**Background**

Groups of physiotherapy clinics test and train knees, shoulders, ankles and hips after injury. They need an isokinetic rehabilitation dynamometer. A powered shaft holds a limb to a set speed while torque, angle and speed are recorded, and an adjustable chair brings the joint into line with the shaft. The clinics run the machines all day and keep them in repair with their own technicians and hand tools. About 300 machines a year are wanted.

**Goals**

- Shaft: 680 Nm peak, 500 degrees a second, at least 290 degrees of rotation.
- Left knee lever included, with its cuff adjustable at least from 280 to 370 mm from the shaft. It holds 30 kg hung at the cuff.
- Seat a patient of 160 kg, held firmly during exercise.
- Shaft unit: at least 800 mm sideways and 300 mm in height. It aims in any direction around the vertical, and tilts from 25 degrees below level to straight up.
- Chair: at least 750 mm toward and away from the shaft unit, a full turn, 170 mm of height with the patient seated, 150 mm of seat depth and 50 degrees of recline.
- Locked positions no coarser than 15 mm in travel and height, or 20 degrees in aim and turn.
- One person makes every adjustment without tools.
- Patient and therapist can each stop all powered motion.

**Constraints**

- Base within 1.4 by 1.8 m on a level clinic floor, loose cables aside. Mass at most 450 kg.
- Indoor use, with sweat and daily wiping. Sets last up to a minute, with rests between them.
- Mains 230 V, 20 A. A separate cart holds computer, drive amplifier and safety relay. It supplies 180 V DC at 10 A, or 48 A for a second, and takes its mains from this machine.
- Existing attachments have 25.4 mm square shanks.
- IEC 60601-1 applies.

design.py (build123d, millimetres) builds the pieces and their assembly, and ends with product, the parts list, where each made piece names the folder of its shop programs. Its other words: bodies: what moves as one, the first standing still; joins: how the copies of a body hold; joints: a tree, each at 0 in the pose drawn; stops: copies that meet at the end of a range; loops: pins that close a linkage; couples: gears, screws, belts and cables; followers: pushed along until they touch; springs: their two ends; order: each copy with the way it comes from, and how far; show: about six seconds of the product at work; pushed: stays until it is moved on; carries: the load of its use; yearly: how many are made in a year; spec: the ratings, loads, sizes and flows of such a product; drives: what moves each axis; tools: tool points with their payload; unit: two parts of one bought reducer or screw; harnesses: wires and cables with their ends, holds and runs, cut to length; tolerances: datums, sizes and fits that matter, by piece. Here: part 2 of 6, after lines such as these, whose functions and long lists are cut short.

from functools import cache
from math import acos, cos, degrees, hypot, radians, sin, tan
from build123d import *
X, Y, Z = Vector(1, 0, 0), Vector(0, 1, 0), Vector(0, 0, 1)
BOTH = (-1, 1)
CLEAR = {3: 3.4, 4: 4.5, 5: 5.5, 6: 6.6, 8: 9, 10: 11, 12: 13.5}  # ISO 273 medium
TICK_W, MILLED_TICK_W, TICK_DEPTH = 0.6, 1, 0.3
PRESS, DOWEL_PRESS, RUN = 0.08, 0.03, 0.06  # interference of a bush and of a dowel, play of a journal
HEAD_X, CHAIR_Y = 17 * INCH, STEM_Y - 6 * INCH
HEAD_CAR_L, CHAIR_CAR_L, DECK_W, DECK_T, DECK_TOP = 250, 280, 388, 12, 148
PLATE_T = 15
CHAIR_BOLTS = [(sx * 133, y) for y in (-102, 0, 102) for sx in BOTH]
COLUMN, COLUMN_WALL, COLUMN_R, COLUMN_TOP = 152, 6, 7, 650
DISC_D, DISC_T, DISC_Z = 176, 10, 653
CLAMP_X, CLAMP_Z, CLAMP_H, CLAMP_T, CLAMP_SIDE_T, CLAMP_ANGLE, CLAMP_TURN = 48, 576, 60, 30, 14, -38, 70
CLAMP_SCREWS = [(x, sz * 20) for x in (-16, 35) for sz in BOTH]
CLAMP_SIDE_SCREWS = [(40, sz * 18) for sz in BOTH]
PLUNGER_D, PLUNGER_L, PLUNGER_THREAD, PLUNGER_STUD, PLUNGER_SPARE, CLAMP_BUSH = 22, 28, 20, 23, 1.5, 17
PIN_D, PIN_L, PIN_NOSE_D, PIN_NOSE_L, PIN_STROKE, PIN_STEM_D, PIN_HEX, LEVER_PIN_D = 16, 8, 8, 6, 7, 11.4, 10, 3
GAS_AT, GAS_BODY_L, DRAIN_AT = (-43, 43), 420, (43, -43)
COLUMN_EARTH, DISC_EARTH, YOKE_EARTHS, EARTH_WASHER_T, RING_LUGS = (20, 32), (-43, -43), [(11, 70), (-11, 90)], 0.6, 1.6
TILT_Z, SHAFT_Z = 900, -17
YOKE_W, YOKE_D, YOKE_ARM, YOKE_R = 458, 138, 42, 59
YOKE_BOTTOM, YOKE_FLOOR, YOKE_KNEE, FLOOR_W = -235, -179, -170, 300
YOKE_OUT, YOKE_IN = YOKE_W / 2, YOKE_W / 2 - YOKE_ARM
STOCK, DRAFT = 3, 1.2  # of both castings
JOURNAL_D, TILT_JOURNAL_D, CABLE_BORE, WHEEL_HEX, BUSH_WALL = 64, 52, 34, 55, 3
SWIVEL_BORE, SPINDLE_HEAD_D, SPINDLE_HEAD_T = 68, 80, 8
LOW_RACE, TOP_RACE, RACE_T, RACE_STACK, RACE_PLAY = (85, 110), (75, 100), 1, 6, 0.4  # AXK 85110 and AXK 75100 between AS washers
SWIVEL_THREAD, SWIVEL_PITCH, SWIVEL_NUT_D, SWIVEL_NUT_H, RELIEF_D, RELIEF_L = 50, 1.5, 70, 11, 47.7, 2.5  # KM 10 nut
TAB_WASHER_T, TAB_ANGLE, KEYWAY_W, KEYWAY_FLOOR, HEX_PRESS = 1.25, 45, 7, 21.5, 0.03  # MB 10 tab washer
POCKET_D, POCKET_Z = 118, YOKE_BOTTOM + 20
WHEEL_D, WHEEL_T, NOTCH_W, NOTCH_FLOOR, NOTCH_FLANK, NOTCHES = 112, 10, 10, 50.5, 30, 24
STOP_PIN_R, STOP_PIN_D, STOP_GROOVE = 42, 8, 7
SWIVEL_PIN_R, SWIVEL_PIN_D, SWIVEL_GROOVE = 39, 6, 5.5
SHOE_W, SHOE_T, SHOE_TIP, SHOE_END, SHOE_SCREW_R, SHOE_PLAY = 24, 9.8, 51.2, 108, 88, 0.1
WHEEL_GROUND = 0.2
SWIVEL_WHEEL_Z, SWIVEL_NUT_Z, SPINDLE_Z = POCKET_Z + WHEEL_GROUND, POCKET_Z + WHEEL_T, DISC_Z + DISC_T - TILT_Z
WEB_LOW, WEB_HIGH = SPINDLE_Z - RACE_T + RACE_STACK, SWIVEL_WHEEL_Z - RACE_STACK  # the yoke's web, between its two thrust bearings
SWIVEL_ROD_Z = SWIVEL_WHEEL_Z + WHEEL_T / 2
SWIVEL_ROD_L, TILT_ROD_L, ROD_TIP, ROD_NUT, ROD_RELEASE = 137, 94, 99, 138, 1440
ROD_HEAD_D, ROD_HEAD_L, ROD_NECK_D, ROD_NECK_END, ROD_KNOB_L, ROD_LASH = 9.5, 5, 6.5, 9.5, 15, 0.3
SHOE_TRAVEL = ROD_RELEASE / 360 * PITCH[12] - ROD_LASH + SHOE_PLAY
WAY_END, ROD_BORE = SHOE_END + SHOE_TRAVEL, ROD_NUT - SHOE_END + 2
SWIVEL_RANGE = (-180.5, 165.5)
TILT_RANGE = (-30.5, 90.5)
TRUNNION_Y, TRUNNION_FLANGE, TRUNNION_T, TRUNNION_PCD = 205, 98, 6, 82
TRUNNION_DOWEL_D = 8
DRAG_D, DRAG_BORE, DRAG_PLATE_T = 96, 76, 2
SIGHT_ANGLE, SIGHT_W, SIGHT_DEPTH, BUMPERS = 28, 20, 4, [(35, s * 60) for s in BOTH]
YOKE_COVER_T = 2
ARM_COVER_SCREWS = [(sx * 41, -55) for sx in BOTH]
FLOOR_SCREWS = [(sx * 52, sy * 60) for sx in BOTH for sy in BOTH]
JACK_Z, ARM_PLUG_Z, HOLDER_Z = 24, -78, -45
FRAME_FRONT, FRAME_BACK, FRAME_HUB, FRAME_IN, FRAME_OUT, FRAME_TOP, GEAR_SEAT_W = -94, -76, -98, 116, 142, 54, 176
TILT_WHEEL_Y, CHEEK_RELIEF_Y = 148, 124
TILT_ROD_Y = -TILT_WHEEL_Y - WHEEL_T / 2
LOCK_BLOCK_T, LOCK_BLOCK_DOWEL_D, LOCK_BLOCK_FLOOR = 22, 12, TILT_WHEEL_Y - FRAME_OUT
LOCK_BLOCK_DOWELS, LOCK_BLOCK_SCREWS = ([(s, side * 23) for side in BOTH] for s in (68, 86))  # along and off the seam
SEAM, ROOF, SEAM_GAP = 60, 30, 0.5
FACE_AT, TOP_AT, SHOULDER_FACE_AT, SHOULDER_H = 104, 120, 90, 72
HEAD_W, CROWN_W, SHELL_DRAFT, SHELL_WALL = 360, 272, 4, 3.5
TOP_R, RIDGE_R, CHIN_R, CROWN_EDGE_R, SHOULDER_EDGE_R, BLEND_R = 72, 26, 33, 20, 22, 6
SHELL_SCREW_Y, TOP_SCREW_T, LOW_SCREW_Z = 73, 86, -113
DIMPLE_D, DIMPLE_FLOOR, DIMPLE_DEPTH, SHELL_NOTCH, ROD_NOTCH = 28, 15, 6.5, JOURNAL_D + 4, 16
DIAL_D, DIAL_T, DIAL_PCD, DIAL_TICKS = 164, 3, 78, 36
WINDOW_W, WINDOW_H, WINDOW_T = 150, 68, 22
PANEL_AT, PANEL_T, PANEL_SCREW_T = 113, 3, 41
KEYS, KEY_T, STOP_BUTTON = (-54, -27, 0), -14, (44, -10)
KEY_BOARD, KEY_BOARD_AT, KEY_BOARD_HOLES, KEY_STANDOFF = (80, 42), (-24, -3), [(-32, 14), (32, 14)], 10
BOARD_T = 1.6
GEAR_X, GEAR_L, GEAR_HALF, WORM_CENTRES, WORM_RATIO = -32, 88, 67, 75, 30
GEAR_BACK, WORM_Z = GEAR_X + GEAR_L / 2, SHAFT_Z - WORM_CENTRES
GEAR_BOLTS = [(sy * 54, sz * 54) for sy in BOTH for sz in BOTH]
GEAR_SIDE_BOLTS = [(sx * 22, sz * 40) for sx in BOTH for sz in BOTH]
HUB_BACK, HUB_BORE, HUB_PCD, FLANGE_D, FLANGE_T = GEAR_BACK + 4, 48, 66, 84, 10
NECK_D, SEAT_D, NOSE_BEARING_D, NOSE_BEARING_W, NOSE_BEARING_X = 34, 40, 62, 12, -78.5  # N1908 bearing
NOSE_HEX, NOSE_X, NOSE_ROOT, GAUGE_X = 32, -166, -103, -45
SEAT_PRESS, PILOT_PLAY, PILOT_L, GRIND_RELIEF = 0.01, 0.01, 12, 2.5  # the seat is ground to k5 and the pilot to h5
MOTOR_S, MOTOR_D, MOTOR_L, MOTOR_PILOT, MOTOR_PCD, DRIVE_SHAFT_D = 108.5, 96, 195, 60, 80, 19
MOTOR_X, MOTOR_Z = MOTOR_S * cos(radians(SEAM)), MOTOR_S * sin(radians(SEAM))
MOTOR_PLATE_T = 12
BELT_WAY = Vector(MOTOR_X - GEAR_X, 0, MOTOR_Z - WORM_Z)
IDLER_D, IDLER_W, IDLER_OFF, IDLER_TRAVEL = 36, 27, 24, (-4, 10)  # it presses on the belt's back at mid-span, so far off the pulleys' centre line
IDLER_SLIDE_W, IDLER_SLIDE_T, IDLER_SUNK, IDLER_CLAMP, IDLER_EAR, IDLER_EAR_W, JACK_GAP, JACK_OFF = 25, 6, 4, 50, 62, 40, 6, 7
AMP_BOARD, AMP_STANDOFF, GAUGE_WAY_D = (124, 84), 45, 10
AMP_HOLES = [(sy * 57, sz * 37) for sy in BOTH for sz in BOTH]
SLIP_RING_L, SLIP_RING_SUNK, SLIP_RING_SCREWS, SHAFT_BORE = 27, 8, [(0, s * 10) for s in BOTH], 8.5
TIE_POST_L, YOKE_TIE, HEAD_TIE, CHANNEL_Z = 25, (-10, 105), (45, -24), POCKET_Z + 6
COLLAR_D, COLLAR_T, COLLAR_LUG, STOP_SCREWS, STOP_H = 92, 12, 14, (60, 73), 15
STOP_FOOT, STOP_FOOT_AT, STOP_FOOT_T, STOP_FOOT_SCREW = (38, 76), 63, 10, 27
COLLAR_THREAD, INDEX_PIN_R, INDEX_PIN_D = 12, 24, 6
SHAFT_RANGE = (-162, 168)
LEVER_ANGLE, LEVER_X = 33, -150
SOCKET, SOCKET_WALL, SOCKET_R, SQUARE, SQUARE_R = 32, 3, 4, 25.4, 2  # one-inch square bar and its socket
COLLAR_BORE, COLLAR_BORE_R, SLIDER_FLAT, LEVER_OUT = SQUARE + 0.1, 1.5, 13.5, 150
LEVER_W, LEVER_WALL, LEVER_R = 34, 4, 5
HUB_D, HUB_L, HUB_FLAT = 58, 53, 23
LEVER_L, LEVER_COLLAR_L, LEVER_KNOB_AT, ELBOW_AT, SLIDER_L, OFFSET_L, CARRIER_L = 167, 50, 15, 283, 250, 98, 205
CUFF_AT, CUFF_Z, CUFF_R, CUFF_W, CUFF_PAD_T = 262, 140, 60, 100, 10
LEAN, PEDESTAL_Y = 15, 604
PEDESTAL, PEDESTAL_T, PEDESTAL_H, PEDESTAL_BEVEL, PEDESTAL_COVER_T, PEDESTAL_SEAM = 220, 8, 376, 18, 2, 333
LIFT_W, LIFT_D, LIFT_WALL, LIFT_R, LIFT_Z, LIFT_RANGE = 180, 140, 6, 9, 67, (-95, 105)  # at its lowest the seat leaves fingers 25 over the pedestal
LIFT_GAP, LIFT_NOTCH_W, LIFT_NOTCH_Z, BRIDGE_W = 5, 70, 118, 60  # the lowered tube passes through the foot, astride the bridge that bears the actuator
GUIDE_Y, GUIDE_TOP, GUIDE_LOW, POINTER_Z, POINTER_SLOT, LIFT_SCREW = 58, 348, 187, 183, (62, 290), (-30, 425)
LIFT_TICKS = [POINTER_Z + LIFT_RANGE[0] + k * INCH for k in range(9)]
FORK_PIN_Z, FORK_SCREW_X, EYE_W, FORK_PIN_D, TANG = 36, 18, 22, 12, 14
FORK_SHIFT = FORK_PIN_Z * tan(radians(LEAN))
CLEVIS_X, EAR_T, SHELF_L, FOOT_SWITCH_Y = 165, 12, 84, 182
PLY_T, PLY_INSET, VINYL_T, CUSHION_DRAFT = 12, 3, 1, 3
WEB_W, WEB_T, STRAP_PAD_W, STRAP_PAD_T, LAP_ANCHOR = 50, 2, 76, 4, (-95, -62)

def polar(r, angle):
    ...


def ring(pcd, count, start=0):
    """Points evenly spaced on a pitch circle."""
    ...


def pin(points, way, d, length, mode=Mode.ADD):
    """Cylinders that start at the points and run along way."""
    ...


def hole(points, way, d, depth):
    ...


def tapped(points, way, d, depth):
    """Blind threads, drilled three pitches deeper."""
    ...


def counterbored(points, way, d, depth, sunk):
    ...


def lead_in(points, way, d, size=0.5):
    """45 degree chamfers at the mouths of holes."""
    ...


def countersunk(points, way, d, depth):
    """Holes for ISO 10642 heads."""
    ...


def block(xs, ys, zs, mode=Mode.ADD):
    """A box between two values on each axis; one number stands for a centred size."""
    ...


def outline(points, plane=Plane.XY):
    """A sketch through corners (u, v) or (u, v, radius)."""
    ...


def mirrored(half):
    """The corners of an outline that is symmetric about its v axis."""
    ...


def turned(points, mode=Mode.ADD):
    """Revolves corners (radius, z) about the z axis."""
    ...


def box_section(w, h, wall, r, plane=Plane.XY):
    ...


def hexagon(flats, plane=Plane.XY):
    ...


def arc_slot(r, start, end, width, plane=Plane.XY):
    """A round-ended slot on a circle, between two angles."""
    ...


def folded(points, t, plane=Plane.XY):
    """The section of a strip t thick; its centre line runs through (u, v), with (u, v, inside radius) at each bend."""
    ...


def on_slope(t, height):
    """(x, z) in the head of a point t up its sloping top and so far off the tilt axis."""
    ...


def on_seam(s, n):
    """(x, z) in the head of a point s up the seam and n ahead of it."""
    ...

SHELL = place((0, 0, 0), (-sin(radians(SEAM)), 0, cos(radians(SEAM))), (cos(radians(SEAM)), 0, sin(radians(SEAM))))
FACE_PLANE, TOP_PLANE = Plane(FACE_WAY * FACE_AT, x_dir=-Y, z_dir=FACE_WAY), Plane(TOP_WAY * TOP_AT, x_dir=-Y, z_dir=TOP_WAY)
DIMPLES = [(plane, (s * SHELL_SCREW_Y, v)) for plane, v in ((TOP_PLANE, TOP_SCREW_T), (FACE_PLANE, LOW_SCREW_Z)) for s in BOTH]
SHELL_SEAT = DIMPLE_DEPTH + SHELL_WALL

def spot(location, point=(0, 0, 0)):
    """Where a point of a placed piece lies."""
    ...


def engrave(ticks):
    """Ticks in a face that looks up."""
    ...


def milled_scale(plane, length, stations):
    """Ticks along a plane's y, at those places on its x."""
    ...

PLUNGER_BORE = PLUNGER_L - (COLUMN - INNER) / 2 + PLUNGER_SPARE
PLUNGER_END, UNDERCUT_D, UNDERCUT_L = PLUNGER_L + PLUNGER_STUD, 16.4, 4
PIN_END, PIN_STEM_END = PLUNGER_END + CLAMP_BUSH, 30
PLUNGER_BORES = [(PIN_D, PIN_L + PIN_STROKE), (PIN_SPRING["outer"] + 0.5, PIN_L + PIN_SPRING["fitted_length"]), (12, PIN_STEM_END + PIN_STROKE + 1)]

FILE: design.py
@cache
def make_clamp_block():
    """z points away from the column."""
    with BuildPart() as part:
        block((-25, COLUMN / 2 + CLAMP_SIDE_T - CLAMP_X), CLAMP_H, (0, CLAMP_T))
        fillet(part.edges().filter_by(Axis.Z), 3)
        counterbored([(*p, CLAMP_T) for p in CLAMP_SCREWS], -Z, 6, CLAMP_T, 6)
        hole([(0, 0)], Z, PLUNGER_THREAD, CLAMP_T)
        hole([(0, 0)], Z, PLUNGER_D, PLUNGER_BORE)
    return part.part


@cache
def make_clamp_side_block():
    with BuildPart() as part:
        block((0, 54), CLAMP_H, (0, CLAMP_SIDE_T))
        counterbored([(*p, CLAMP_SIDE_T) for p in CLAMP_SIDE_SCREWS], -Z, 6, CLAMP_SIDE_T, 8)
        tapped([(0, v, CLAMP_X + u - COLUMN / 2) for u, v in CLAMP_SCREWS[2:]], X, 6, 14)
    return part.part


@cache
def make_clamp_plunger():
    """A hollow screw round the height pin. Column wall and block guide its body, and its face presses on the inner column at z = 0"""
    r, neck, thread = (PLUNGER_D - RUN) / 2, UNDERCUT_D / 2, PLUNGER_THREAD / 2
    with BuildPart() as part:
        turned([(0, 0), (r - 0.5, 0), (r, 0.5), (r, PLUNGER_L), (neck, PLUNGER_L),
                (neck, PLUNGER_L + UNDERCUT_L), (thread, PLUNGER_L + UNDERCUT_L), (thread, PLUNGER_END - 1.5), (thread - 1.5, PLUNGER_END), (0, PLUNGER_END)])
        for d, depth in PLUNGER_BORES:
            hole([(0, 0)], Z, d, depth)
        extrude(hexagon(PIN_HEX), PLUNGER_END, mode=Mode.SUBTRACT)
    return part.part


@cache
def make_height_pin():
    """Sprung into a hole of the inner column. The clamp lever on its hexagon slackens the plunger in a fifth of a turn, and then pulls the pin out"""
    r, nose, stem = (PIN_D - RUN) / 2, PIN_NOSE_D / 2, PIN_STEM_D / 2
    with BuildPart() as part:
        turned([(0, -PIN_NOSE_L), (nose - 0.5, -PIN_NOSE_L), (nose, 0.5 - PIN_NOSE_L), (nose, 1), (r, 1), (r, PIN_L), (stem, PIN_L), (stem, PIN_END - 0.5), (stem - 0.5, PIN_END), (0, PIN_END)])
        hex_flats(PIN_HEX - RUN, PIN_STEM_END, PIN_END)
        hole([(-PIN_HEX, 0, PIN_END - CLAMP_BUSH / 2)], X, LEVER_PIN_D, 2 * PIN_HEX)
    return part.part


def race_seat():
    """The lower thrust bearing's seat, milled after welding"""
    with BuildSketch() as sketch:
        Circle((LOW_RACE[1] + RACE_PLAY) / 2)
        Circle((LOW_RACE[0] - RACE_PLAY) / 2, mode=Mode.SUBTRACT)
    return Plane.XY.offset(DISC_T) * sketch.sketch


@cache
def make_swivel_disc():
    with BuildPart() as part:
        pin([(0, 0)], Z, DISC_D, DISC_T)
        hole([(0, 0)], Z, JOURNAL_D + 0.2, DISC_T)
        extrude(race_seat(), -RACE_T, mode=Mode.SUBTRACT)
        hole([(0, -SWIVEL_PIN_R)], Z, SWIVEL_PIN_D - DOWEL_PRESS, DISC_T)
        hole([GAS_AT], Z, 8, DISC_T)
        hole([DISC_EARTH], Z, 5, DISC_T)
        hole([DRAIN_AT], Z, CLEAR[6], DISC_T)  # drains the tube at the plater's
        extrude(list(engrave(SWIVEL_RULE)), -TICK_DEPTH, mode=Mode.SUBTRACT)
    return part.part


def radial_ticks(inner, outer, count, z, start=0):
    return [((*a, z), (*b, z)) for a, b in zip(ring(2 * inner, count, start), ring(2 * outer, count, start))]


SWIVEL_RULE = radial_ticks(DISC_D / 2 - 14, DISC_D / 2 - 2, NOTCHES, DISC_T)


def hex_flats(flats, z0, z1):
    with BuildSketch(Plane.XY.offset(z0)) as sketch:
        Circle(flats)
        add(hexagon(flats), mode=Mode.SUBTRACT)
    extrude(sketch.sketch, z1 - z0, mode=Mode.SUBTRACT)


SPINDLE_NUT = SWIVEL_NUT_Z - SPINDLE_Z
SPINDLE_TOP = SPINDLE_NUT + TAB_WASHER_T + SWIVEL_NUT_H
KEYWAY_L = SPINDLE_TOP - SPINDLE_NUT + 0.5


def spindle_keyway():
    """Takes the tab washer's tongue."""
    with BuildSketch() as sketch:
        with PolarLocations(KEYWAY_FLOOR + KEYWAY_W / 2, 1, TAB_ANGLE):
            RectangleRounded(KEYWAY_W, KEYWAY_W, 2.2)
    return Plane.XY.offset(SPINDLE_TOP) * sketch.sketch


@cache
def make_swivel_spindle():
    """A hollow king bolt: its head is welded under the disc, whose top is z = 0; journal, hexagon on which the lock wheel is pressed, and the nut's thread"""
    r, bore, head, relief, thread = (JOURNAL_D - RUN) / 2, CABLE_BORE / 2, SPINDLE_HEAD_D / 2, RELIEF_D / 2, SWIVEL_THREAD / 2
    foot, shoulder, top = -DISC_T - SPINDLE_HEAD_T, SPINDLE_NUT - RELIEF_L, SPINDLE_TOP
    with BuildPart() as part:
        turned([(bore + 3, foot), (head, foot), (head, -DISC_T), (r, -DISC_T), (r, shoulder - 1), (r - 1, shoulder), (relief, shoulder), (relief, SPINDLE_NUT),
                (thread, SPINDLE_NUT), (thread, top - 1), (thread - 1, top), (bore + 3, top), (bore, top - 3), (bore, foot + 3)])
        hex_flats(WHEEL_HEX + HEX_PRESS, SPINDLE_NUT - WHEEL_T - 0.5, shoulder)
        extrude(spindle_keyway(), -KEYWAY_L, mode=Mode.SUBTRACT)
    return part.part


@cache
def make_swivel_bush():
    """It only centres the yoke. Its bore is turned large, and closes when it is pressed in"""
    r, out, length = JOURNAL_D / 2 + PRESS / 4, (SWIVEL_BORE + PRESS) / 2, 11
    with BuildPart() as part:
        turned([(r + 0.5, 0), (out, 0), (out, length - 1), (out - 0.5, length), (r + 0.5, length), (r, length - 0.5), (r, 0.5)])
    return part.part


@cache
def make_tilt_bush():
    """Its bore is turned large, and closes when it is pressed in"""
    r, out, flange = TILT_JOURNAL_D / 2 + PRESS / 4, TILT_JOURNAL_D / 2 + BUSH_WALL + PRESS / 2, 37
    length, t = FRAME_OUT - FRAME_IN - 2, TILT_WHEEL_Y - FRAME_OUT - 0.2
    with BuildPart() as part:
        turned([(r + 0.5, -t), (flange, -t), (flange, 0), (out, 0), (out, length - 1), (out - 0.5, length), (r + 0.5, length), (r, length - 0.5), (r, 0.5 - t)])
    return part.part


@cache
def make_drag_plate():
    """Two ride on the rear trunnion's hexagon; a wave spring between them presses one on the head's lining, and 17 Nm of drag hold the unlocked head"""
    with BuildPart() as part:
        pin([(0, 0)], Z, DRAG_D, DRAG_PLATE_T)
        extrude(hexagon(WHEEL_HEX + 0.2), DRAG_PLATE_T, mode=Mode.SUBTRACT)
    return part.part


def flank(r):
    """Half the width of a lock wheel's notch at that radius."""
    return NOTCH_W / 2 + (r - WHEEL_D / 2) * tan(radians(NOTCH_FLANK))


@cache
def lock_wheel():
    """Notched every 15 degrees for a lock shoe"""
    rim = WHEEL_D / 2 + 1
    with BuildPart() as part:
        with BuildSketch():
            Circle(WHEEL_D / 2)
            notch = outline(mirrored([(flank(NOTCH_FLOOR), NOTCH_FLOOR, 1), (flank(rim), rim)]))
            with PolarLocations(0, NOTCHES):
                add(notch, mode=Mode.SUBTRACT)
            add(hexagon(WHEEL_HEX), mode=Mode.SUBTRACT)
        extrude(amount=WHEEL_T)
    return part.part


@cache
def make_swivel_lock_wheel():
    """Its ground underside backs the upper thrust bearing"""
    with BuildPart() as part:
        add(lock_wheel())
        split(bisect_by=Plane.XY.offset(WHEEL_GROUND))
    return part.part


@cache
def make_tilt_lock_wheel():
    with BuildPart() as part:
        add(lock_wheel())
        hole([(0, -STOP_PIN_R)], Z, STOP_PIN_D - DOWEL_PRESS, WHEEL_T)
    return part.part


@cache
def make_lock_shoe():
    """A wedge that a lock rod drives into the wheel and draws out by its head; y runs out from the wheel's axis"""
    half, root = (SHOE_W - SHOE_PLAY) / 2, WHEEL_D / 2 + 3
    with BuildPart() as part:
        with BuildSketch():
            add(outline(mirrored([(flank(SHOE_TIP), SHOE_TIP, 0.5), (flank(root), root, 3), (half, root, 1), (half, SHOE_END, 7)])))
            with Locations((0, SHOE_SCREW_R - SHOE_TRAVEL / 2)):
                SlotCenterToCenter(SHOE_TRAVEL + 2, 8.4, rotation=90, mode=Mode.SUBTRACT)
            with Locations((0, ROD_TIP + (ROD_HEAD_L + ROD_LASH) / 2)):
                SlotCenterToCenter(ROD_HEAD_D, ROD_HEAD_L + ROD_LASH, mode=Mode.SUBTRACT)
                Rectangle(ROD_NECK_D + 0.5, 20, align=(Align.CENTER, Align.MIN), mode=Mode.SUBTRACT)
        extrude(amount=SHOE_T)
    return part.part


def shoe_way(plane):
    """The channel in which a lock shoe slides."""
    return outline(mirrored([(SHOE_W / 2, NOTCH_FLOOR - 1, 6.5), (SHOE_W / 2, WAY_END, 6.5)]), plane)


ROD_THREAD = ROD_NUT - ROD_TIP + 3


def lock_rod(length):
    """A rod threaded M12 at both ends, with a necked head for the shoe."""
    head, neck = ROD_HEAD_D / 2, ROD_NECK_D / 2
    with BuildPart() as part:
        turned([(0, 0), (head, 0), (head, ROD_HEAD_L), (neck, ROD_HEAD_L), (neck, ROD_NECK_END), (head, ROD_NECK_END), (6, ROD_NECK_END + 6 - head), (6, length - 1.2), (4.8, length), (0, length)])
    return part.part


@cache
def make_swivel_lock_rod():
    return lock_rod(SWIVEL_ROD_L)


@cache
def make_tilt_lock_rod():
    return lock_rod(TILT_ROD_L)


TRUNNION_DOWELS = ring(TRUNNION_PCD, 3, 90)  # they carry the tilt lock's torque


@cache
def make_trunnion():
    """Dowelled and bolted in an arm; z points toward the head."""
    bore, seat, journal = CABLE_BORE / 2, (JOURNAL_D - 0.1) / 2, (TILT_JOURNAL_D - RUN) / 2
    shoulder, end = TRUNNION_Y - TILT_WHEEL_Y, TRUNNION_Y - FRAME_IN - 2
    with BuildPart() as part:
        turned([(bore + 7, -TRUNNION_T), (TRUNNION_FLANGE / 2, -TRUNNION_T), (TRUNNION_FLANGE / 2, 0), (seat, 0), (seat, shoulder - 1), (seat - 1, shoulder), (journal, shoulder), (journal, end - 1), (journal - 1, end), (bore + 3, end), (bore, end - 3), (bore, 7 - TRUNNION_T)])
        hex_flats(WHEEL_HEX - 0.1, shoulder - WHEEL_T, shoulder)
        hole(ring(TRUNNION_PCD, 6), -Z, CLEAR[8], TRUNNION_T)
        hole(TRUNNION_DOWELS, -Z, TRUNNION_DOWEL_D, TRUNNION_T)
    return part.part


# ---------------------------------------------------------------- Yoke

@cache
def yoke_casting():
    """The yoke's outside as it leaves the sand, parted at x = 0, with stock on the sole, the floor and both arms."""
    with BuildPart() as part:
        half = [(166, YOKE_BOTTOM - STOCK - 1, 14), (YOKE_OUT + STOCK + 1, YOKE_KNEE, 14), (YOKE_OUT + STOCK + 1, 80), (YOKE_IN - 1, 80), (YOKE_IN - 1, -146, 12), (156, YOKE_FLOOR + STOCK + 1, 12)]
        for way in BOTH:
            extrude(outline(mirrored(half), Plane((0, 0, 0), x_dir=Y * way, z_dir=X * way)), YOKE_D / 2 + 5, taper=DRAFT)
        extrude(arm_outline(0, YOKE_BOTTOM - 20, Plane.XZ), YOKE_W, both=True, mode=Mode.INTERSECT)
        flanks = [f for f in part.faces() if abs(f.normal_at().Y) < 1e-4 and (abs(f.normal_at().X) > 0.5 or f.center().Z > 0)]
        rims = [e for f in flanks for e in f.edges()]
        fillet([e for e in rims if sum(e.is_same(other) for other in rims) == 1], 7)
    return part.part


def arm_outline(inset, bottom, plane=Plane.XY):
    """An arm seen from the side: a round top on flanks that spread to the yoke's depth."""
    r, half = YOKE_R - inset, YOKE_D / 2 - inset
    spread = degrees(acos(r / hypot(half, YOKE_BOTTOM)) - acos(half / hypot(half, YOKE_BOTTOM)))
    x, z = polar(r, spread)
    foot = x + (z - bottom) * tan(radians(spread))
    with BuildSketch() as sketch:
        with BuildLine():
            Polyline((-x, z), (-foot, bottom), (foot, bottom), (x, z))
            ThreePointArc((x, z), (0, r), (-x, z))
        make_face()
    return plane * sketch.sketch


@cache
def yoke_hollow():
    """Cored ways: a channel in each arm, and the cable's tunnel from the rear one into the floor"""
    out, top = YOKE_OUT + 12, YOKE_FLOOR + 12
    ways = [([(side * 196, -60, 6), (side * 206, -48, 6), (side * 206, -36, 4), (side * out, -36), (side * out, -158), (side * 196, -158, 6)], 28) for side in BOTH]
    ways += [([(40, top), (40, CHANNEL_Z, 4), (172, CHANNEL_Z, 25), (221, -160, 10), (221, -140), (198, -140), (198, -152, 10), (162, -187, 10), (136, -187, 3), (136, top)], 20)]
    with BuildPart() as part:
        for corners, half in ways:
            with BuildPart() as core:
                extrude(outline(corners, Plane.YZ), half, both=True)
                fillet([e for e in core.edges() if abs(e.center().X) > half - 0.1], 2.5)
    return part.part


def swivel_stop_groove():
    return arc_slot(SWIVEL_PIN_R, -90 - SWIVEL_RANGE[1], -90 - SWIVEL_RANGE[0], SWIVEL_PIN_D + 0.4, Plane.XY.offset(WEB_LOW))


def sight_window():
    out = Vector(-sin(radians(SIGHT_ANGLE)), 0, cos(radians(SIGHT_ANGLE)))
    with BuildSketch() as sketch:
        RectangleRounded(SIGHT_W, SIGHT_W, 4.5)
    return Plane(out * YOKE_R - Y * (YOKE_IN + YOKE_OUT) / 2, x_dir=Y, z_dir=out) * sketch.sketch


def swivel_shoe_way():
    return shoe_way(Plane((0, 0, YOKE_FLOOR), x_dir=-X, z_dir=Z))


@cache
def make_yoke():
    with BuildPart() as part:
        add(yoke_casting())
        block(200, YOKE_W, (YOKE_BOTTOM, 100), Mode.INTERSECT)
        block(200, FLOOR_W, (YOKE_FLOOR, 0), Mode.SUBTRACT)
        add(yoke_hollow(), mode=Mode.SUBTRACT)
        hole([(0, 0, YOKE_FLOOR)], -Z, POCKET_D, YOKE_FLOOR - POCKET_Z)
        hole([(0, 0, YOKE_BOTTOM)], Z, LOW_RACE[1] + RACE_PLAY, WEB_LOW - YOKE_BOTTOM)
        hole([(0, 0, POCKET_Z)], -Z, TOP_RACE[1] + RACE_PLAY, POCKET_Z - WEB_HIGH)
        hole([(0, 0, WEB_LOW)], Z, SWIVEL_BORE, WEB_HIGH - WEB_LOW)
        lead_in([(0, 0, WEB_LOW)], Z, SWIVEL_BORE, 1)
        extrude(swivel_stop_groove(), SWIVEL_GROOVE, dir=Z, mode=Mode.SUBTRACT)
        extrude(sight_window(), -SIGHT_DEPTH, mode=Mode.SUBTRACT)
        tapped([(*p, YOKE_FLOOR) for p in FLOOR_SCREWS], -Z, 5, 12)
        tapped([(*YOKE_TIE, CHANNEL_Z)], -Z, 4, 9)
        tapped([(*p, CHANNEL_Z) for p in YOKE_EARTHS], -Z, 5, 10)
        hole([(0, -YOKE_OUT, SWIVEL_ROD_Z)], Y, 18, 61)  # spot face for the lock rod
        hole([(0, -YOKE_OUT, SWIVEL_ROD_Z)], Y, 13, YOKE_OUT - ROD_NUT)
        hole([(0, -ROD_NUT, SWIVEL_ROD_Z)], Y, 12, ROD_BORE)
        extrude(swivel_shoe_way(), YOKE_FLOOR - POCKET_Z, dir=-Z, mode=Mode.SUBTRACT)
        tapped([(0, -SHOE_SCREW_R, POCKET_Z)], -Z, 6, 13)
        for side in BOTH:
            hole([(0, side * YOKE_OUT, 0)], -Y * side, TRUNNION_FLANGE + 2, YOKE_OUT - TRUNNION_Y)
            hole([(0, side * TRUNNION_Y, 0)], -Y * side, JOURNAL_D, 25)
            lead_in([(0, side * TRUNNION_Y, 0)], -Y * side, JOURNAL_D, 1)
            hole([(x, side * TRUNNION_Y, z) for x, z in ring(TRUNNION_PCD, 6)], -Y * side, 8, 25)
            hole([(x, side * TRUNNION_Y, z) for x, z in TRUNNION_DOWELS], -Y * side, TRUNNION_DOWEL_D - DOWEL_PRESS, 25)
            tapped([(x, side * YOKE_OUT, z) for x, z in ARM_COVER_SCREWS], -Y * side, 5, 12)
    return part.part


def arm_cover(z, d):
    with BuildPart() as part:
        extrude(arm_outline(7, YOKE_KNEE + 4), YOKE_COVER_T, dir=Z)
        fillet(part.edges().filter_by(Axis.Z).group_by(Axis.Y)[0], 6)
        hole(ARM_COVER_SCREWS, Z, CLEAR[5], YOKE_COVER_T)
        hole([(0, z)], Z, d, YOKE_COVER_T)
    return part.part


@cache
def make_front_arm_cover():
    return arm_cover(ARM_PLUG_Z, 20)


@cache
def make_rear_arm_cover():
    return arm_cover(JACK_Z, 10)


@cache
def make_yoke_floor_cover():
    with BuildPart() as part:
        with BuildSketch():
            RectangleRounded(126, 290, 6)
        extrude(amount=YOKE_COVER_T)
        hole(FLOOR_SCREWS, Z, CLEAR[5], YOKE_COVER_T)
    return part.part


# ---------------------------------------------------------------- Head shells

def shell_tier(face_at, top_at, width, chin_r, edge_r, inset, height=None):
    """One tier of a shell: a kite with round corners between drafted flanks."""
    face, top = face_at - inset, top_at - inset
    rise, run = cos(radians(ROOF)), sin(radians(ROOF))
    if height:
        n = height - inset
        crest = [((top - rise * n) / run, n, 40 - inset), ((rise * n - face) / run, n, 30 - inset)]
    else:
        crest = [((top - face) / (2 * run), (top + face) / (2 * rise), RIDGE_R - inset)]
    kite = [(top / run, 0, TOP_R - TOP_AT + top), *crest, (-face / run, 0, chin_r - inset), ((top - face) / (2 * run), -(top + face) / (2 * rise))]
    half, lean = width / 2 - inset, tan(radians(SHELL_DRAFT))
    with BuildPart() as part:
        extrude(outline(kite, Plane.XZ), width, both=True)
        extrude(outline(mirrored([(half, 0), (half - 150 * lean, 150)]), Plane.YZ), 300, both=True, mode=Mode.INTERSECT)
        flanks = [f for f in part.faces() if abs(f.normal_at().Y) > 0.9]
        fillet([e for f in flanks for e in f.edges() if e.center().Z > 0.1], edge_r - inset)
    return part.part


@cache
def shell_form(inset):
    """The solid within a shell's outside (0) or inside (its wall): a raised crown between two shoulders, with four screw wells."""
    with BuildPart() as part:
        add(shell_tier(FACE_AT, TOP_AT, CROWN_W, CHIN_R, CROWN_EDGE_R, inset))
        add(shell_tier(SHOULDER_FACE_AT, TOP_AT - 1, HEAD_W, 28, SHOULDER_EDGE_R, inset, SHOULDER_H))
        fillet([e for e in part.edges(Select.NEW) if e.center().Z > 0.1], BLEND_R + inset)
        flare = (DIMPLE_D - DIMPLE_FLOOR) / 2 / DIMPLE_DEPTH
        floor = DIMPLE_FLOOR / 2 + inset * (hypot(1, flare) - flare)
        with Locations(*[plane.location * Pos(*p, -DIMPLE_DEPTH - inset) for plane, p in DIMPLES]):
            Cone(floor, floor + 10 * flare, 10, align=(Align.CENTER, Align.CENTER, Align.MIN), mode=Mode.SUBTRACT)
        fillet(part.edges(Select.NEW), 6 - inset)
    return part.part


def shell(rod_y):
    with BuildPart() as part:
        add(shell_form(0))
        add(shell_form(SHELL_WALL), mode=Mode.SUBTRACT)
        split(bisect_by=Plane.XY.offset(SEAM_GAP / 2))
        for plane, p in DIMPLES:
            hole([plane.from_local_coords(p)], -plane.z_dir, CLEAR[6], SHELL_SEAT + 1)
        hole([(0, -HEAD_W, 0)], Y, SHELL_NOTCH, 2 * HEAD_W)
        hole([(200, rod_y, 0)], -X, ROD_NOTCH, 45)
    return part.part


@cache
def make_front_shell():
    with BuildPart() as part:
        add(shell(TILT_ROD_Y))
        with BuildSketch(FACE_PLANE):
            with Locations((0, SHAFT_Z)):
                Circle(DIAL_D / 2 + 1)
        extrude(amount=-SHELL_WALL - 1, mode=Mode.SUBTRACT)
        with BuildSketch(TOP_PLANE):
            with Locations((0, WINDOW_T)):
                RectangleRounded(WINDOW_W, WINDOW_H, 4)
        extrude(amount=-SHELL_WALL - 1, mode=Mode.SUBTRACT)
    return part.part


@cache
def make_rear_shell():
    return shell(-TILT_ROD_Y)


# ---------------------------------------------------------------- Head

@cache
def frame_casting():
    """A front plate with two cheeks, parted at the shaft's height, with stock on the plate's faces and outside the cheeks"""
    front, back, out = FRAME_HUB - STOCK - 1, FRAME_BACK + STOCK + 2, FRAME_OUT + STOCK + 2
    with BuildPart() as plan:
        for way in BOTH:
            half = [(98, front, 10), (out, -73, 6), (out, 80), (FRAME_IN - 1, 80), (FRAME_IN - 1, back, 6)]
            extrude(outline([(x, y, *r) for y, x, *r in mirrored(half)], Plane((0, 0, SHAFT_Z), x_dir=X, z_dir=Z * way)), 125, taper=DRAFT)
    with BuildPart() as part:
        extrude(outline(mirrored([(88, -128, 12), (FRAME_IN + 2, -80), (FRAME_IN + 4, SHAFT_Z), (72, FRAME_TOP, 12)]), Plane.YZ.offset(front - 1)), 40)
        chins = ([(-20, -82, 30)], [(-61, -82, 3), (-52, -61, 20), (10, -61, 30)])  # the second lets the worm's pulley and the belt come off
        brows = ([(50, -34, 12), (52, SHAFT_Z), (46, 44, 25), (-40, 54, 10)], [(73, -30, 12), (75, SHAFT_Z), (73, 71, 10), (20, 101, 10), (-22, 88, 10)])
        for side, chin, brow in zip((1, -1), chins, brows):
            extrude(outline([(front - 2, -82), *chin, *brow, (-80, SHAFT_Z + 4), (front - 4, SHAFT_Z)], Plane.XZ.offset(-side * (FRAME_IN - 12))), 60, dir=Y * side)
        add(plan.part, mode=Mode.INTERSECT)
    return part.part


def tilt_stop_groove():
    return arc_slot(STOP_PIN_R, 150 + TILT_RANGE[0], 150 + TILT_RANGE[1], STOP_PIN_D + 0.4, Plane.XZ.offset(FRAME_OUT))


STOP_FOOT_SCREWS = [(STOP_FOOT_AT, s * STOP_FOOT_SCREW) for s in BOTH]


def stop_foot(play, plane=Plane.XY):
    """The stop block's foot, let into the frame behind the dial"""
    with BuildSketch() as sketch:
        with Locations((STOP_FOOT_AT, 0)):
            RectangleRounded(STOP_FOOT[0] + play, STOP_FOOT[1] + play, 6.5)
    return plane * sketch.sketch


def stop_mortise():
    return stop_foot(0, Plane((FRAME_HUB, 0, SHAFT_Z), x_dir=-Y, z_dir=-X))

@cache
def make_head_frame():
    on_face = lambda x, points: [(x, y, SHAFT_Z + z) for y, z in points]
    on_cheek = lambda points: [(x, -FRAME_OUT, z) for x, z in (on_seam(*p) for p in points)]
    with BuildPart() as part:
        add(frame_casting())
        block((FRAME_HUB, 100), 2 * FRAME_OUT, 400, Mode.INTERSECT)
        block((FRAME_BACK, 0), GEAR_SEAT_W, 400, Mode.SUBTRACT)
        with BuildSketch(Plane((FRAME_FRONT, 0, SHAFT_Z), x_dir=Y, z_dir=X)):  # the hub stays proud
            Rectangle(400, 400)
            Circle(COLLAR_D / 2, mode=Mode.SUBTRACT)
        extrude(amount=-10, mode=Mode.SUBTRACT)
        hole(on_face(FRAME_HUB, [(0, 0)]), X, NOSE_BEARING_D, 30)
        lead_in(on_face(FRAME_HUB, [(0, 0)]), X, NOSE_BEARING_D, 1)
        lead_in(on_face(FRAME_BACK, [(0, 0)]), -X, NOSE_BEARING_D)
        counterbored(on_face(FRAME_FRONT, GEAR_BOLTS), X, 10, 20, 8)
        tapped(on_face(FRAME_HUB, ring(DIAL_PCD, 3)), X, 4, 10)
        hole(on_face(FRAME_HUB, [(-r, 0) for r in STOP_SCREWS]), X, 6, 25)
        hole(on_face(FRAME_HUB, [(-r, z) for r, z in STOP_FOOT_SCREWS]), X, 8, 25)
        extrude(stop_mortise(), STOP_FOOT_T, dir=X, mode=Mode.SUBTRACT)
        hole([(FRAME_FRONT, s * SHELL_SCREW_Y, LOW_SCREW_Z) for s in BOTH] + [(FRAME_FRONT, s * LUG_SCREW_Y, LUG_SCREW_Z) for s in BOTH], X, 5, 20)
        hole([(0, -FRAME_OUT, 0)], Y, TILT_JOURNAL_D + 2 * BUSH_WALL, 2 * FRAME_OUT)
        for side in BOTH:
            lead_in([(0, side * FRAME_OUT, 0)], -Y * side, TILT_JOURNAL_D + 2 * BUSH_WALL, 1)
        extrude(tilt_stop_groove(), STOP_GROOVE, dir=Y, mode=Mode.SUBTRACT)
        with Locations(SHELL):
            block(200, (-CHEEK_RELIEF_Y, -HEAD_W), (10 - SHOULDER_H, -100), Mode.SUBTRACT)  # clears the rear shell's shoulder
        tapped(on_cheek(LOCK_BLOCK_SCREWS), Y, 8, 16)
        hole(on_cheek(LOCK_BLOCK_DOWELS), Y, LOCK_BLOCK_DOWEL_D - DOWEL_PRESS, 30)
        hole(on_cheek([(SHOE_SCREW_R, 0)]), Y, 9, 7)
    return part.part


LUG_SCREW_Y, LUG_SCREW_Z, LUG_T = 52, -120, 5


@cache
def make_shell_lug():
    """Takes the rear shell's lower screws"""
    x, seat = FRAME_BACK + LUG_T / 2, FACE_AT - SHELL_SEAT - LUG_T / 2
    corner = Vector(x, (x * sin(radians(ROOF)) - seat) / cos(radians(ROOF)))
    end = corner + Vector(polar(35, ROOF))
    with BuildPart() as part:
        extrude(folded([(x, LUG_SCREW_Z + 8), (corner.X, corner.Y, LUG_T), (end.X, end.Y)], LUG_T, Plane.XZ), SHELL_SCREW_Y + 9, both=True)
        hole([(FRAME_BACK, s * LUG_SCREW_Y, LUG_SCREW_Z) for s in BOTH], X, CLEAR[5], LUG_T)
        for screw in SHELL_SCREWS[6:]:
            hole([screw.position], -Plane(screw).z_dir, 5, SHELL_WALL + LUG_T + 1)
    return part.part


REAR_SHELL = SHELL * Rot(180, 0, 0)
SHELL_SCREWS = [half * plane.location * Pos(*p, -DIMPLE_DEPTH) for half in (SHELL, REAR_SHELL) for plane, p in DIMPLES]
PANEL = SHELL * TOP_PLANE.location * Pos(0, WINDOW_T, PANEL_AT - TOP_AT)
PANEL_SCREWS = [(sx * SHELL_SCREW_Y, sy * PANEL_SCREW_T) for sx in BOTH for sy in BOTH]


TILT_NUT = (0, ROD_NUT, -TILT_ROD_Y - FRAME_OUT)


def tilt_shoe_way():
    return shoe_way(Plane.XY.offset(LOCK_BLOCK_T))


@cache
def make_tilt_lock_block():
    """The tilt shoe's guide and its rod's nut: y along the seam, z out from the cheek"""
    with BuildPart() as part:
        extrude(outline(mirrored([(35, WHEEL_D / 2 + 1.5, 3), (35, 98, 6), (16, ROD_NUT, 3)])), LOCK_BLOCK_T)
        extrude(tilt_shoe_way(), LOCK_BLOCK_FLOOR - LOCK_BLOCK_T, mode=Mode.SUBTRACT)
        counterbored([(n, s, LOCK_BLOCK_T) for s, n in LOCK_BLOCK_SCREWS], -Z, 8, LOCK_BLOCK_T, 9)
        hole([(n, s) for s, n in LOCK_BLOCK_DOWELS], Z, LOCK_BLOCK_DOWEL_D, LOCK_BLOCK_T)
        hole([(0, SHOE_SCREW_R)], Z, 6, LOCK_BLOCK_FLOOR)
        hole([TILT_NUT], -Y, 12, ROD_BORE)
    return part.part


MOTOR_BOLTS = ring(MOTOR_PCD, 4, SEAM - 45)
MOTOR_PLATE_BOLTS = [(GEAR_X + x, SHAFT_Z + z) for x, z in GEAR_SIDE_BOLTS]
IDLER_SEAT = Pos(GEAR_X, WORM_Z, MOTOR_PLATE_T - IDLER_SUNK) * Rot(0, 0, X.get_angle(BELT_WAY) - 90) * Pos(IDLER_OFF, BELT_WAY.length / 2)  # on the motor plate; x points away from the belt
JACK_SUNK = (MOTOR_PLATE_T - IDLER_SUNK) / 2


def idler_way():
    """The channel that guides the idler's slide."""
    start, half = IDLER_TRAVEL[0] - IDLER_D / 2, (IDLER_SLIDE_W + 0.1) / 2
    return outline([(start, -half, 4.5), (IDLER_EAR + 6, -half, 4.5), (IDLER_EAR + 6, half, 4.5), (start, half, 4.5)], Plane(IDLER_SEAT).offset(IDLER_SUNK))


def motor_plate(bore, ear=()):
    """Stands on a side of the gearbox and carries motor, key panel and the shells' upper screws; drawn as (x, z) of the head"""
    seat = TOP_AT - SHELL_SEAT
    with BuildPart() as part:
        extrude(outline([(-68, -73, 6), (4, -73, 6), *(ear or [(20, 20, 30)]), (seat, 58, 25), (seat, 110, 20), (82, 142, 20), (*on_slope(110, seat), 20), on_slope(71, seat), on_slope(68, PANEL_AT), (*on_slope(-27, PANEL_AT), 3), (-68, 66, 12)]), MOTOR_PLATE_T)
        hole([(MOTOR_X, MOTOR_Z)], Z, bore, MOTOR_PLATE_T)
        hole(MOTOR_PLATE_BOLTS, Z, CLEAR[8], MOTOR_PLATE_T)
        down, mid = -Vector(on_slope(0, 1)), MOTOR_PLATE_T / 2
        tapped([(*on_slope(TOP_SCREW_T, seat), mid)], down, 5, 12)
        tapped([(seat, TOP_SCREW_T, mid)], -X, 5, 12)
        tapped([(*on_slope(WINDOW_T + s * PANEL_SCREW_T, PANEL_AT), mid) for s in BOTH], down, 4, 9)
    return part.part


@cache
def make_motor_plate():
    """An ear behind the belt carries the idler's slide"""
    ear = [(*tuple(spot(IDLER_SEAT, (u, side * IDLER_EAR_W / 2)))[:2], 7) for u, side in ((-13, -1), (IDLER_EAR, -1), (IDLER_EAR, 1), (-23, 1))]
    with BuildPart() as part:
        add(motor_plate(MOTOR_PILOT + 0.2, ear))
        counterbored([(*p, MOTOR_PLATE_T) for p in MOTOR_PLATE_BOLTS], -Z, 8, MOTOR_PLATE_T, 6)
        extrude(idler_way(), -IDLER_SUNK, mode=Mode.SUBTRACT)
        hole([spot(IDLER_SEAT, (IDLER_CLAMP, 0))], -Z, 6, MOTOR_PLATE_T)
        tapped([spot(IDLER_SEAT, (IDLER_EAR, JACK_OFF, -JACK_SUNK))], -Plane(IDLER_SEAT).x_dir, 4, 13)
        counterbored([(MOTOR_X + x, MOTOR_Z + z, MOTOR_PLATE_T) for x, z in MOTOR_BOLTS], -Z, 6, MOTOR_PLATE_T, 6)
    return part.part


def idler_slot():
    with BuildSketch() as sketch:
        with Locations((IDLER_CLAMP - sum(IDLER_TRAVEL) / 2, 0)):
            SlotCenterToCenter(IDLER_TRAVEL[1] - IDLER_TRAVEL[0], CLEAR[6])
    return sketch.sketch


@cache
def make_idler_slide():
    """A jack screw through its lug draws the idler into the belt, and a screw in its slot clamps it; both lie behind the frame's cheek"""
    lug, half = IDLER_EAR + JACK_GAP, IDLER_SLIDE_W / 2
    with BuildPart() as part:
        block((-half, lug + IDLER_SLIDE_T), IDLER_SLIDE_W, (0, IDLER_SLIDE_T))
        block((lug, lug + IDLER_SLIDE_T), IDLER_SLIDE_W, (-2 * JACK_SUNK - 1, 0))
        extrude(idler_slot(), IDLER_SLIDE_T, mode=Mode.SUBTRACT)
        hole([(0, 0)], Z, 6, IDLER_SLIDE_T)
        hole([(lug, JACK_OFF, -JACK_SUNK)], X, CLEAR[4], IDLER_SLIDE_T)
    return part.part


@cache
def make_motor_steady():
    x, z = HEAD_TIE
    with BuildPart() as part:
        add(motor_plate(MOTOR_D + 0.4))
        extrude(outline([(5, z - 9), (x + 9, z - 9, 8), (x + 9, z + 9, 8), (5, z + 9)]), MOTOR_PLATE_T)
        hole([HEAD_TIE], Z, 4, MOTOR_PLATE_T)
    return part.part


SHAFT_SHOULDER = HUB_BACK - NOSE_BEARING_X
GROUND_ROUNDS = [(HUB_BORE - PILOT_PLAY, 0, PILOT_L), (SEAT_D + SEAT_PRESS, SHAFT_SHOULDER, HUB_BACK - NOSE_ROOT)]  # diameter, shoulder, end
GRIND_UNDERCUT = 0.5


@cache
def shaft_blank(stock=0):
    """The torque shaft as turned, with so much left on pilot and seat for the grinder."""
    (pilot, seat), neck, collar, nose = (d / 2 + stock for d, _, _ in GROUND_ROUNDS), NECK_D / 2, SEAT_D / 2 + 2, 18
    root, end = HUB_BACK - NOSE_ROOT, HUB_BACK - NOSE_X
    with BuildPart() as part:
        turned([(0, -FLANGE_T), (FLANGE_D / 2 - 1, -FLANGE_T), (FLANGE_D / 2, 1 - FLANGE_T), (FLANGE_D / 2, 0), (pilot, 0), (pilot, PILOT_L - 3 * stock), (neck, PILOT_L + 20), (neck, SHAFT_SHOULDER - 20),
                (collar, SHAFT_SHOULDER - 5), (collar, SHAFT_SHOULDER), (seat, SHAFT_SHOULDER), (seat, root - 2 - 3 * stock), (SEAT_D / 2 - 0.7, root), (nose, root), (nose, end - 2), (nose - 2, end), (0, end)])
    return part.part


@cache
def make_torque_shaft():
    """Flange, pilot, gauged neck, bearing seat and hexagon nose; z runs forward from the gearbox's hub"""
    at = lambda x: HUB_BACK - x
    with BuildPart() as part:
        add(shaft_blank())
        for d, shoulder, _ in GROUND_ROUNDS:
            floor = (d - GRIND_UNDERCUT) / 2
            turned([(floor, shoulder), (d / 2, shoulder), (d / 2, shoulder + GRIND_RELIEF), (floor, shoulder + GRIND_RELIEF)], Mode.SUBTRACT)
        hex_flats(NOSE_HEX - 0.1, at(NOSE_ROOT), at(NOSE_X))
        hole(ring(HUB_PCD, 8), -Z, CLEAR[8], FLANGE_T)
        tapped([(0, 0, at(NOSE_X))], -Z, 12, 26)
        hole([(0, 0, -FLANGE_T)], Z, SHAFT_BORE, FLANGE_T + at(GAUGE_X) - 12)  # holds the slip ring's rotor and the gauge lead
        hole([(0, NECK_D, at(GAUGE_X) - 20)], -Y, 7, NECK_D)
    return part.part


@cache
def make_stop_collar():
    """Its lug meets the stop block at both ends of the shaft's range."""
    with BuildPart() as part:
        with BuildSketch() as sketch:
            Circle(COLLAR_D / 2)
            with PolarLocations(COLLAR_D / 2, 1, 120):
                RectangleRounded(28, COLLAR_LUG, 2)
            fillet([v for v in sketch.vertices() if abs(hypot(v.X, v.Y) - COLLAR_D / 2) < 0.01 and v.Y > 1], 3.5)
            add(hexagon(NOSE_HEX), mode=Mode.SUBTRACT)
        extrude(amount=COLLAR_T)
        hole([(0, 0, COLLAR_T / 2)], X, 6, COLLAR_D)  # its set screw keeps it on while levers are changed
        hole([(NOSE_HEX / 2 + COLLAR_THREAD, 0, COLLAR_T / 2)], X, CLEAR[6], COLLAR_D)
        hole([(-INDEX_PIN_R, 0)], Z, INDEX_PIN_D - DOWEL_PRESS, COLLAR_T)  # its pin lets a lever on in one position only
    return part.part


def stop_wedge(play=0, beyond=0):
    slope = tan(radians(180 - (SHAFT_RANGE[1] - SHAFT_RANGE[0]) / 2))
    half = lambda r: r * slope - (COLLAR_LUG / 2 + 0.1 - play) * hypot(1, slope)
    near, far = COLLAR_D / 2 + 5 - play, DIAL_D / 2 - 2 + beyond
    return outline([(near, -half(near), 1), (far, -half(far), 2), (far, half(far), 2), (near, half(near), 1)])


@cache
def make_stop_block():
    """A wedge that stands through the dial; x points away from the shaft."""
    with BuildPart() as part:
        extrude(stop_wedge(), DIAL_T + STOP_H)
        extrude(stop_foot(-RUN), -STOP_FOOT_T)
        counterbored([(r, 0, DIAL_T + STOP_H) for r in STOP_SCREWS], -Z, 6, 30, 8)
        countersunk(STOP_FOOT_SCREWS, -Z, 8, STOP_FOOT_T)
    return part.part


DIAL_RULE = radial_ticks(48, 57, DIAL_TICKS, DIAL_T, 5) + radial_ticks(68, 77, DIAL_TICKS // 3, DIAL_T, 15)


@cache
def make_dial():
    with BuildPart() as part:
        pin([(0, 0)], Z, DIAL_D, DIAL_T)
        hole([(0, 0)], Z, SEAT_D + 6, DIAL_T)
        countersunk([(*p, DIAL_T) for p in ring(DIAL_PCD, 3, 180)], -Z, 4, DIAL_T)
        extrude(stop_wedge(0.3, 6), DIAL_T, mode=Mode.SUBTRACT)
        extrude(list(engrave(DIAL_RULE)), -TICK_DEPTH, mode=Mode.SUBTRACT)
    return part.part


KEY_POSTS = [(KEY_BOARD_AT[0] + x, KEY_BOARD_AT[1] + y) for x, y in KEY_BOARD_HOLES]


@cache
def make_key_panel():
    with BuildPart() as part:
        with BuildSketch():
            RectangleRounded(WINDOW_W + 14, 2 * PANEL_SCREW_T + 13, 4)
            with Locations(*[(x, KEY_T) for x in KEYS]):
                RectangleRounded(13, 16, 1, mode=Mode.SUBTRACT)
        extrude(amount=PANEL_T)
        hole([STOP_BUTTON], Z, 16.2, PANEL_T)
        hole(KEY_POSTS, Z, 4.2, PANEL_T)
        countersunk([(*p, PANEL_T) for p in PANEL_SCREWS], -Z, 4, PANEL_T)
    return part.part


def bare_board(size, holes):
    with BuildPart() as part:
        block(*size, (0, BOARD_T))
        hole(holes, Z, 3.2, BOARD_T)
    return part.part


@cache
def make_amplifier_board():
    with BuildPart() as part:
        add(bare_board(AMP_BOARD, AMP_HOLES + SLIP_RING_SCREWS))
        hole([(0, 0)], Z, GAUGE_WAY_D, BOARD_T)
    return part.part


@cache
def make_key_board():
    return bare_board(KEY_BOARD, KEY_BOARD_HOLES)


# ---------------------------------------------------------------- Knee lever

HUB_AXIS_Z = NOSE_ROOT - COLLAR_T - LEVER_X


@cache
def make_lever_hub():
    r = HUB_D / 2
    with BuildPart() as part:
        turned([(0, 0), (r + 5, 0), (r + 6, 1), (r + 6, 6), (r, 15), (r, HUB_L - 2), (r - 2, HUB_L), (0, HUB_L)])
        block((HUB_FLAT, HUB_D), HUB_D, (HUB_AXIS_Z - SOCKET / 2 - 2, HUB_L), Mode.SUBTRACT)
        extrude(hexagon(NOSE_HEX), HUB_L, mode=Mode.SUBTRACT)
        hole([(-INDEX_PIN_R, 0)], Z, INDEX_PIN_D + 0.5, 10)
    return part.part


@cache
def make_lever_tube():
    with BuildPart() as part:
        extrude(box_section(LEVER_W, LEVER_W, LEVER_WALL, LEVER_R), LEVER_L)
    return part.part


COLLAR_BOSS = 42


@cache
def make_lever_collar():
    """Ends the lever's tube; its broached bore takes the slider's twist, and its screw, along x, presses on the slider's corner."""
    with BuildPart() as part:
        with BuildSketch() as sketch:
            RectangleRounded(LEVER_W, LEVER_W, LEVER_R, rotation=45)
            with Locations((COLLAR_BOSS / 2, 0)):
                RectangleRounded(COLLAR_BOSS, 20, 2)
            fillet([v for v in sketch.vertices() if abs(abs(v.Y) - 10) < 0.01 and v.X < 20], 7)
            RectangleRounded(COLLAR_BORE, COLLAR_BORE, COLLAR_BORE_R, rotation=45, mode=Mode.SUBTRACT)
        extrude(amount=LEVER_COLLAR_L)
        hole([(0, 0, LEVER_KNOB_AT)], X, 8, COLLAR_BOSS)
    return part.part


def mitred(length, start=None, end=None):
    """One-inch bright square bar along z; start and end are the ways in which it goes on round a mitre."""
    with BuildPart() as part:
        with BuildSketch(Plane.XY.offset(-SQUARE)):
            RectangleRounded(SQUARE, SQUARE, SQUARE_R)
        extrude(amount=length + 2 * SQUARE)
        split(bisect_by=Plane((0, 0, 0), z_dir=Z - start if start else Z), keep=Keep.TOP)
        split(bisect_by=Plane((0, 0, length), z_dir=Z + end if end else Z), keep=Keep.BOTTOM)
    return part.part


LEVER_RANGE = (HUB_FLAT - ELBOW_AT + SLIDER_L, LEVER_OUT)
SLIDER_MOUTH = LEVER_RANGE[0] + LEVER_L + LEVER_COLLAR_L
LEVER_SCALE = Plane((0, -SQUARE / 2, SLIDER_MOUTH), x_dir=-Z, z_dir=-Y), 8, range(0, LEVER_OUT + 1, 10)


@cache
def make_lever_slider():
    """The knob's tip runs on a flat along one corner, whose end keeps the slider in until the knob is undone by three turns"""
    tip = SLIDER_MOUTH - LEVER_COLLAR_L + LEVER_KNOB_AT
    with BuildPart() as part:
        add(mitred(SLIDER_L, end=X))
        with Locations(Rot(0, 0, 225)):
            block((SLIDER_FLAT, SQUARE), SQUARE, (tip - LEVER_OUT - 4, tip - LEVER_RANGE[0] + 5), Mode.SUBTRACT)
        extrude(milled_scale(*LEVER_SCALE), -TICK_DEPTH, mode=Mode.SUBTRACT)
    return part.part


@cache
def make_lever_offset():
    return mitred(OFFSET_L, start=-X, end=Y)


@cache
def make_cuff_carrier():
    """A relief lets the strap pass behind the bracket's inner bar"""
    with BuildPart() as part:
        add(mitred(CARRIER_L, start=-Y))
        (near, far), floor = STRAP_RELIEF, STRAP_ROOM - SQUARE / 2
        corners = [(-SQUARE, near - RUN_OUT_R), (floor, near - RUN_OUT_R, RUN_OUT_R), (floor, far + RUN_OUT_R, RUN_OUT_R), (-SQUARE, far + RUN_OUT_R)]
        extrude(outline(corners, Plane.YZ), SQUARE, both=True, mode=Mode.SUBTRACT)
    return part.part


BRACKET_T, STRAP_ROOM, CUFF_SLOT, CUFF_BAR, TAPE_T = 6, 3.5, 6, 12, 1.5
BRACKET_Y = OFFSET_L - SQUARE / 2 - BRACKET_T
STRAP_R = CUFF_R + CUFF_PAD_T
STRAP_MID = STRAP_R + WEB_T / 2
BRACKET_HALF = STRAP_MID + CUFF_SLOT / 2 + CUFF_BAR
STRAP_RELIEF, RUN_OUT_R = (CUFF_Z - BRACKET_HALF - 3, CUFF_Z - STRAP_R + 1), 6
TAPE_START, TAIL_END, SEWN_END = -25, -1, -45


def arch(r, t):
    """The corners of a layer of the cuff, from +x over the shin to -x."""
    return [(s * r, r, r - t / 2 - 2) for s in (1, -1)]


@cache
def make_cuff_bracket():
    """Welded along both edges of the carrier, it bears the calf pad; the strap passes its two slots and turns back round the bars outside them."""
    with BuildPart() as part:
        with BuildSketch():
            RectangleRounded(2 * BRACKET_HALF, CUFF_W + 26, 8)
            with Locations(*[(s * STRAP_MID, 0) for s in BOTH]):
                SlotOverall(CUFF_W + 6, CUFF_SLOT, rotation=90, mode=Mode.SUBTRACT)
        extrude(amount=BRACKET_T)
    return part.part


@cache
def make_calf_pad():
    """Self-skinned foam, hollowed to the calf."""
    with BuildPart() as part:
        with BuildSketch():
            RectangleRounded(2 * STRAP_R, CUFF_W + 26, 16)
        extrude(amount=59, taper=CUSHION_DRAFT)
        hole([(0, -CUFF_W, BRACKET_Y)], Y, 2 * CUFF_R - 6, 2 * CUFF_W)
        fillet([e for e in part.edges().filter_by(Axis.Y) if e.center().Z > 58 and abs(e.center().X) < 55], 10)
        fillet([e for e in part.edges() if e.center().Z > 23 and e.bounding_box().min.Z > 23 and not (e.length > 100 and abs(e.center().X) < 60 and e.geom_type == GeomType.LINE)], 6)
    return part.part


def cuff_layer(path, t, width=CUFF_W):
    with BuildPart() as part:
        extrude(folded(path, t), width / 2, both=True)
    return part.part


@cache
def make_cuff_strap():
    """Its short end is sewn back round one bar of the bracket; its tail is drawn round the other and laid back over the shin. y points forward."""
    sewn, tail = STRAP_MID + WEB_T + TAPE_T, STRAP_MID + WEB_T + 2 * TAPE_T
    out, back = BRACKET_HALF + WEB_T, -BRACKET_Y - BRACKET_T - WEB_T / 2 - 0.5
    eye = lambda s: [(s * out, 4 - BRACKET_Y, 8), (s * out, back, WEB_T), (s * STRAP_MID, back, WEB_T)]
    return cuff_layer([(sewn, TAIL_END - 3), (sewn, SEWN_END - 6, 15), *eye(1), *arch(STRAP_MID, WEB_T), *eye(-1)[::-1],
                       (-tail, TAPE_START - 6, 20), *arch(tail, WEB_T)[::-1], (tail, TAIL_END)], WEB_T)


@cache
def make_loop_tape():
    """Sewn on the strap where it crosses the shin."""
    r = STRAP_R + WEB_T + TAPE_T / 2
    return cuff_layer([(r, SEWN_END), *arch(r, TAPE_T), (-r, TAPE_START)], TAPE_T)


@cache
def make_hook_tape():
    """Sewn on the strap's tail."""
    r = STRAP_R + WEB_T + 1.5 * TAPE_T
    return cuff_layer([(r, TAIL_END), *arch(r, TAPE_T), (-r, TAPE_START)], TAPE_T)


@cache
def make_shin_pad():
    r = CUFF_R + CUFF_PAD_T / 2
    return cuff_layer([(r, -20), *arch(r, CUFF_PAD_T), (-r, -20)], CUFF_PAD_T, CUFF_W + 26)


# ---------------------------------------------------------------- Pedestal

LOW_FORK_Y = PEDESTAL_Y - FORK_SHIFT
TOP_FORK_Y = FORK_SHIFT
FOOT_SWITCH_SCREWS = [(0, FOOT_SWITCH_Y + s * 25) for s in BOTH]
FOOT_SWITCH_CORD = (-11, -20, 12)
CORD_HOLE_Z, CLIP_AT, CLIP_REACH, CLIP_R, CHAIR_EARTH = -4, (92, 214), 10, 4.8, (-2, 6)
SLOPE = tan(radians(LEAN))


@cache
def make_pedestal_foot():
    """With a shelf for the foot switch behind, and two ears in front."""
    half, front = CHAIR_CAR_L / 2, -CHAIR_CAR_L / 2 - EAR_T
    with BuildPart() as part:
        extrude(outline(mirrored([(CLEVIS_X + 15, front, 2), (CLEVIS_X + 15, -half + 4, 2), (150, -half + 4, 8), (150, half, 3), (100, half, 8), (100, half + SHELF_L, 5)])), PLATE_T)
        reach, out = LIFT_D / 2 / cos(radians(LEAN)) + 2, LIFT_W / 2 + 3
        first, last = PEDESTAL_Y - CHAIR_Y - reach, PEDESTAL_Y - CHAIR_Y + reach + PLATE_T * SLOPE
        for s in BOTH:
            extrude(outline([(s * BRIDGE_W / 2, first, 4), (s * out, first, 8), (s * out, last, 8), (s * BRIDGE_W / 2, last, 4)]), PLATE_T, mode=Mode.SUBTRACT)
        countersunk([(*p, PLATE_T) for p in CHAIR_BOLTS], -Z, 10, PLATE_T)
        countersunk([(s * FORK_SCREW_X, LOW_FORK_Y - CHAIR_Y) for s in BOTH], Z, 8, PLATE_T)
        hole([*FOOT_SWITCH_SCREWS, CLIP_AT, CHAIR_EARTH], Z, 5, PLATE_T)
        hole([(s * CLEVIS_X, front, PLATE_T / 2) for s in BOTH], Y, 6, EAR_T + 4)
    return part.part


@cache
def make_docking_clevis():
    """Takes a floor attachment's link; z points forward."""
    with BuildPart() as part:
        block(28, (-16, 28), (0, 22))
        fillet(part.edges().filter_by(Axis.Z), 3)
        block(28, (8, 28), (7, 15), Mode.SUBTRACT)
        counterbored([(0, 0, 22)], -Z, 6, 22, 7)
        hole([(0, 19)], Z, CLEAR[6], 22)
    return part.part


def lift_rule(side):
    return [((side * 8, z, PEDESTAL_T), (side * 24, z, PEDESTAL_T)) for z in LIFT_TICKS]


PEDESTAL_KNEE, PEDESTAL_EDGE, WALL_Y = PEDESTAL_H - PEDESTAL_BEVEL, PEDESTAL / 2 - PEDESTAL_COVER_T, LIFT_D / 2 + LIFT_GAP
HATCHES = {-1: (110, 60, 170), 1: (130, 35, 130)}  # width, sill and head, in front and behind
STANDOFF_L, LIP_SCREW_X = PEDESTAL_EDGE - WALL_Y - PEDESTAL_T, 70


def guide_heights(y):
    """The upper row of guides is square to the lift, the lower one level."""
    return GUIDE_TOP, GUIDE_LOW - y * SLOPE
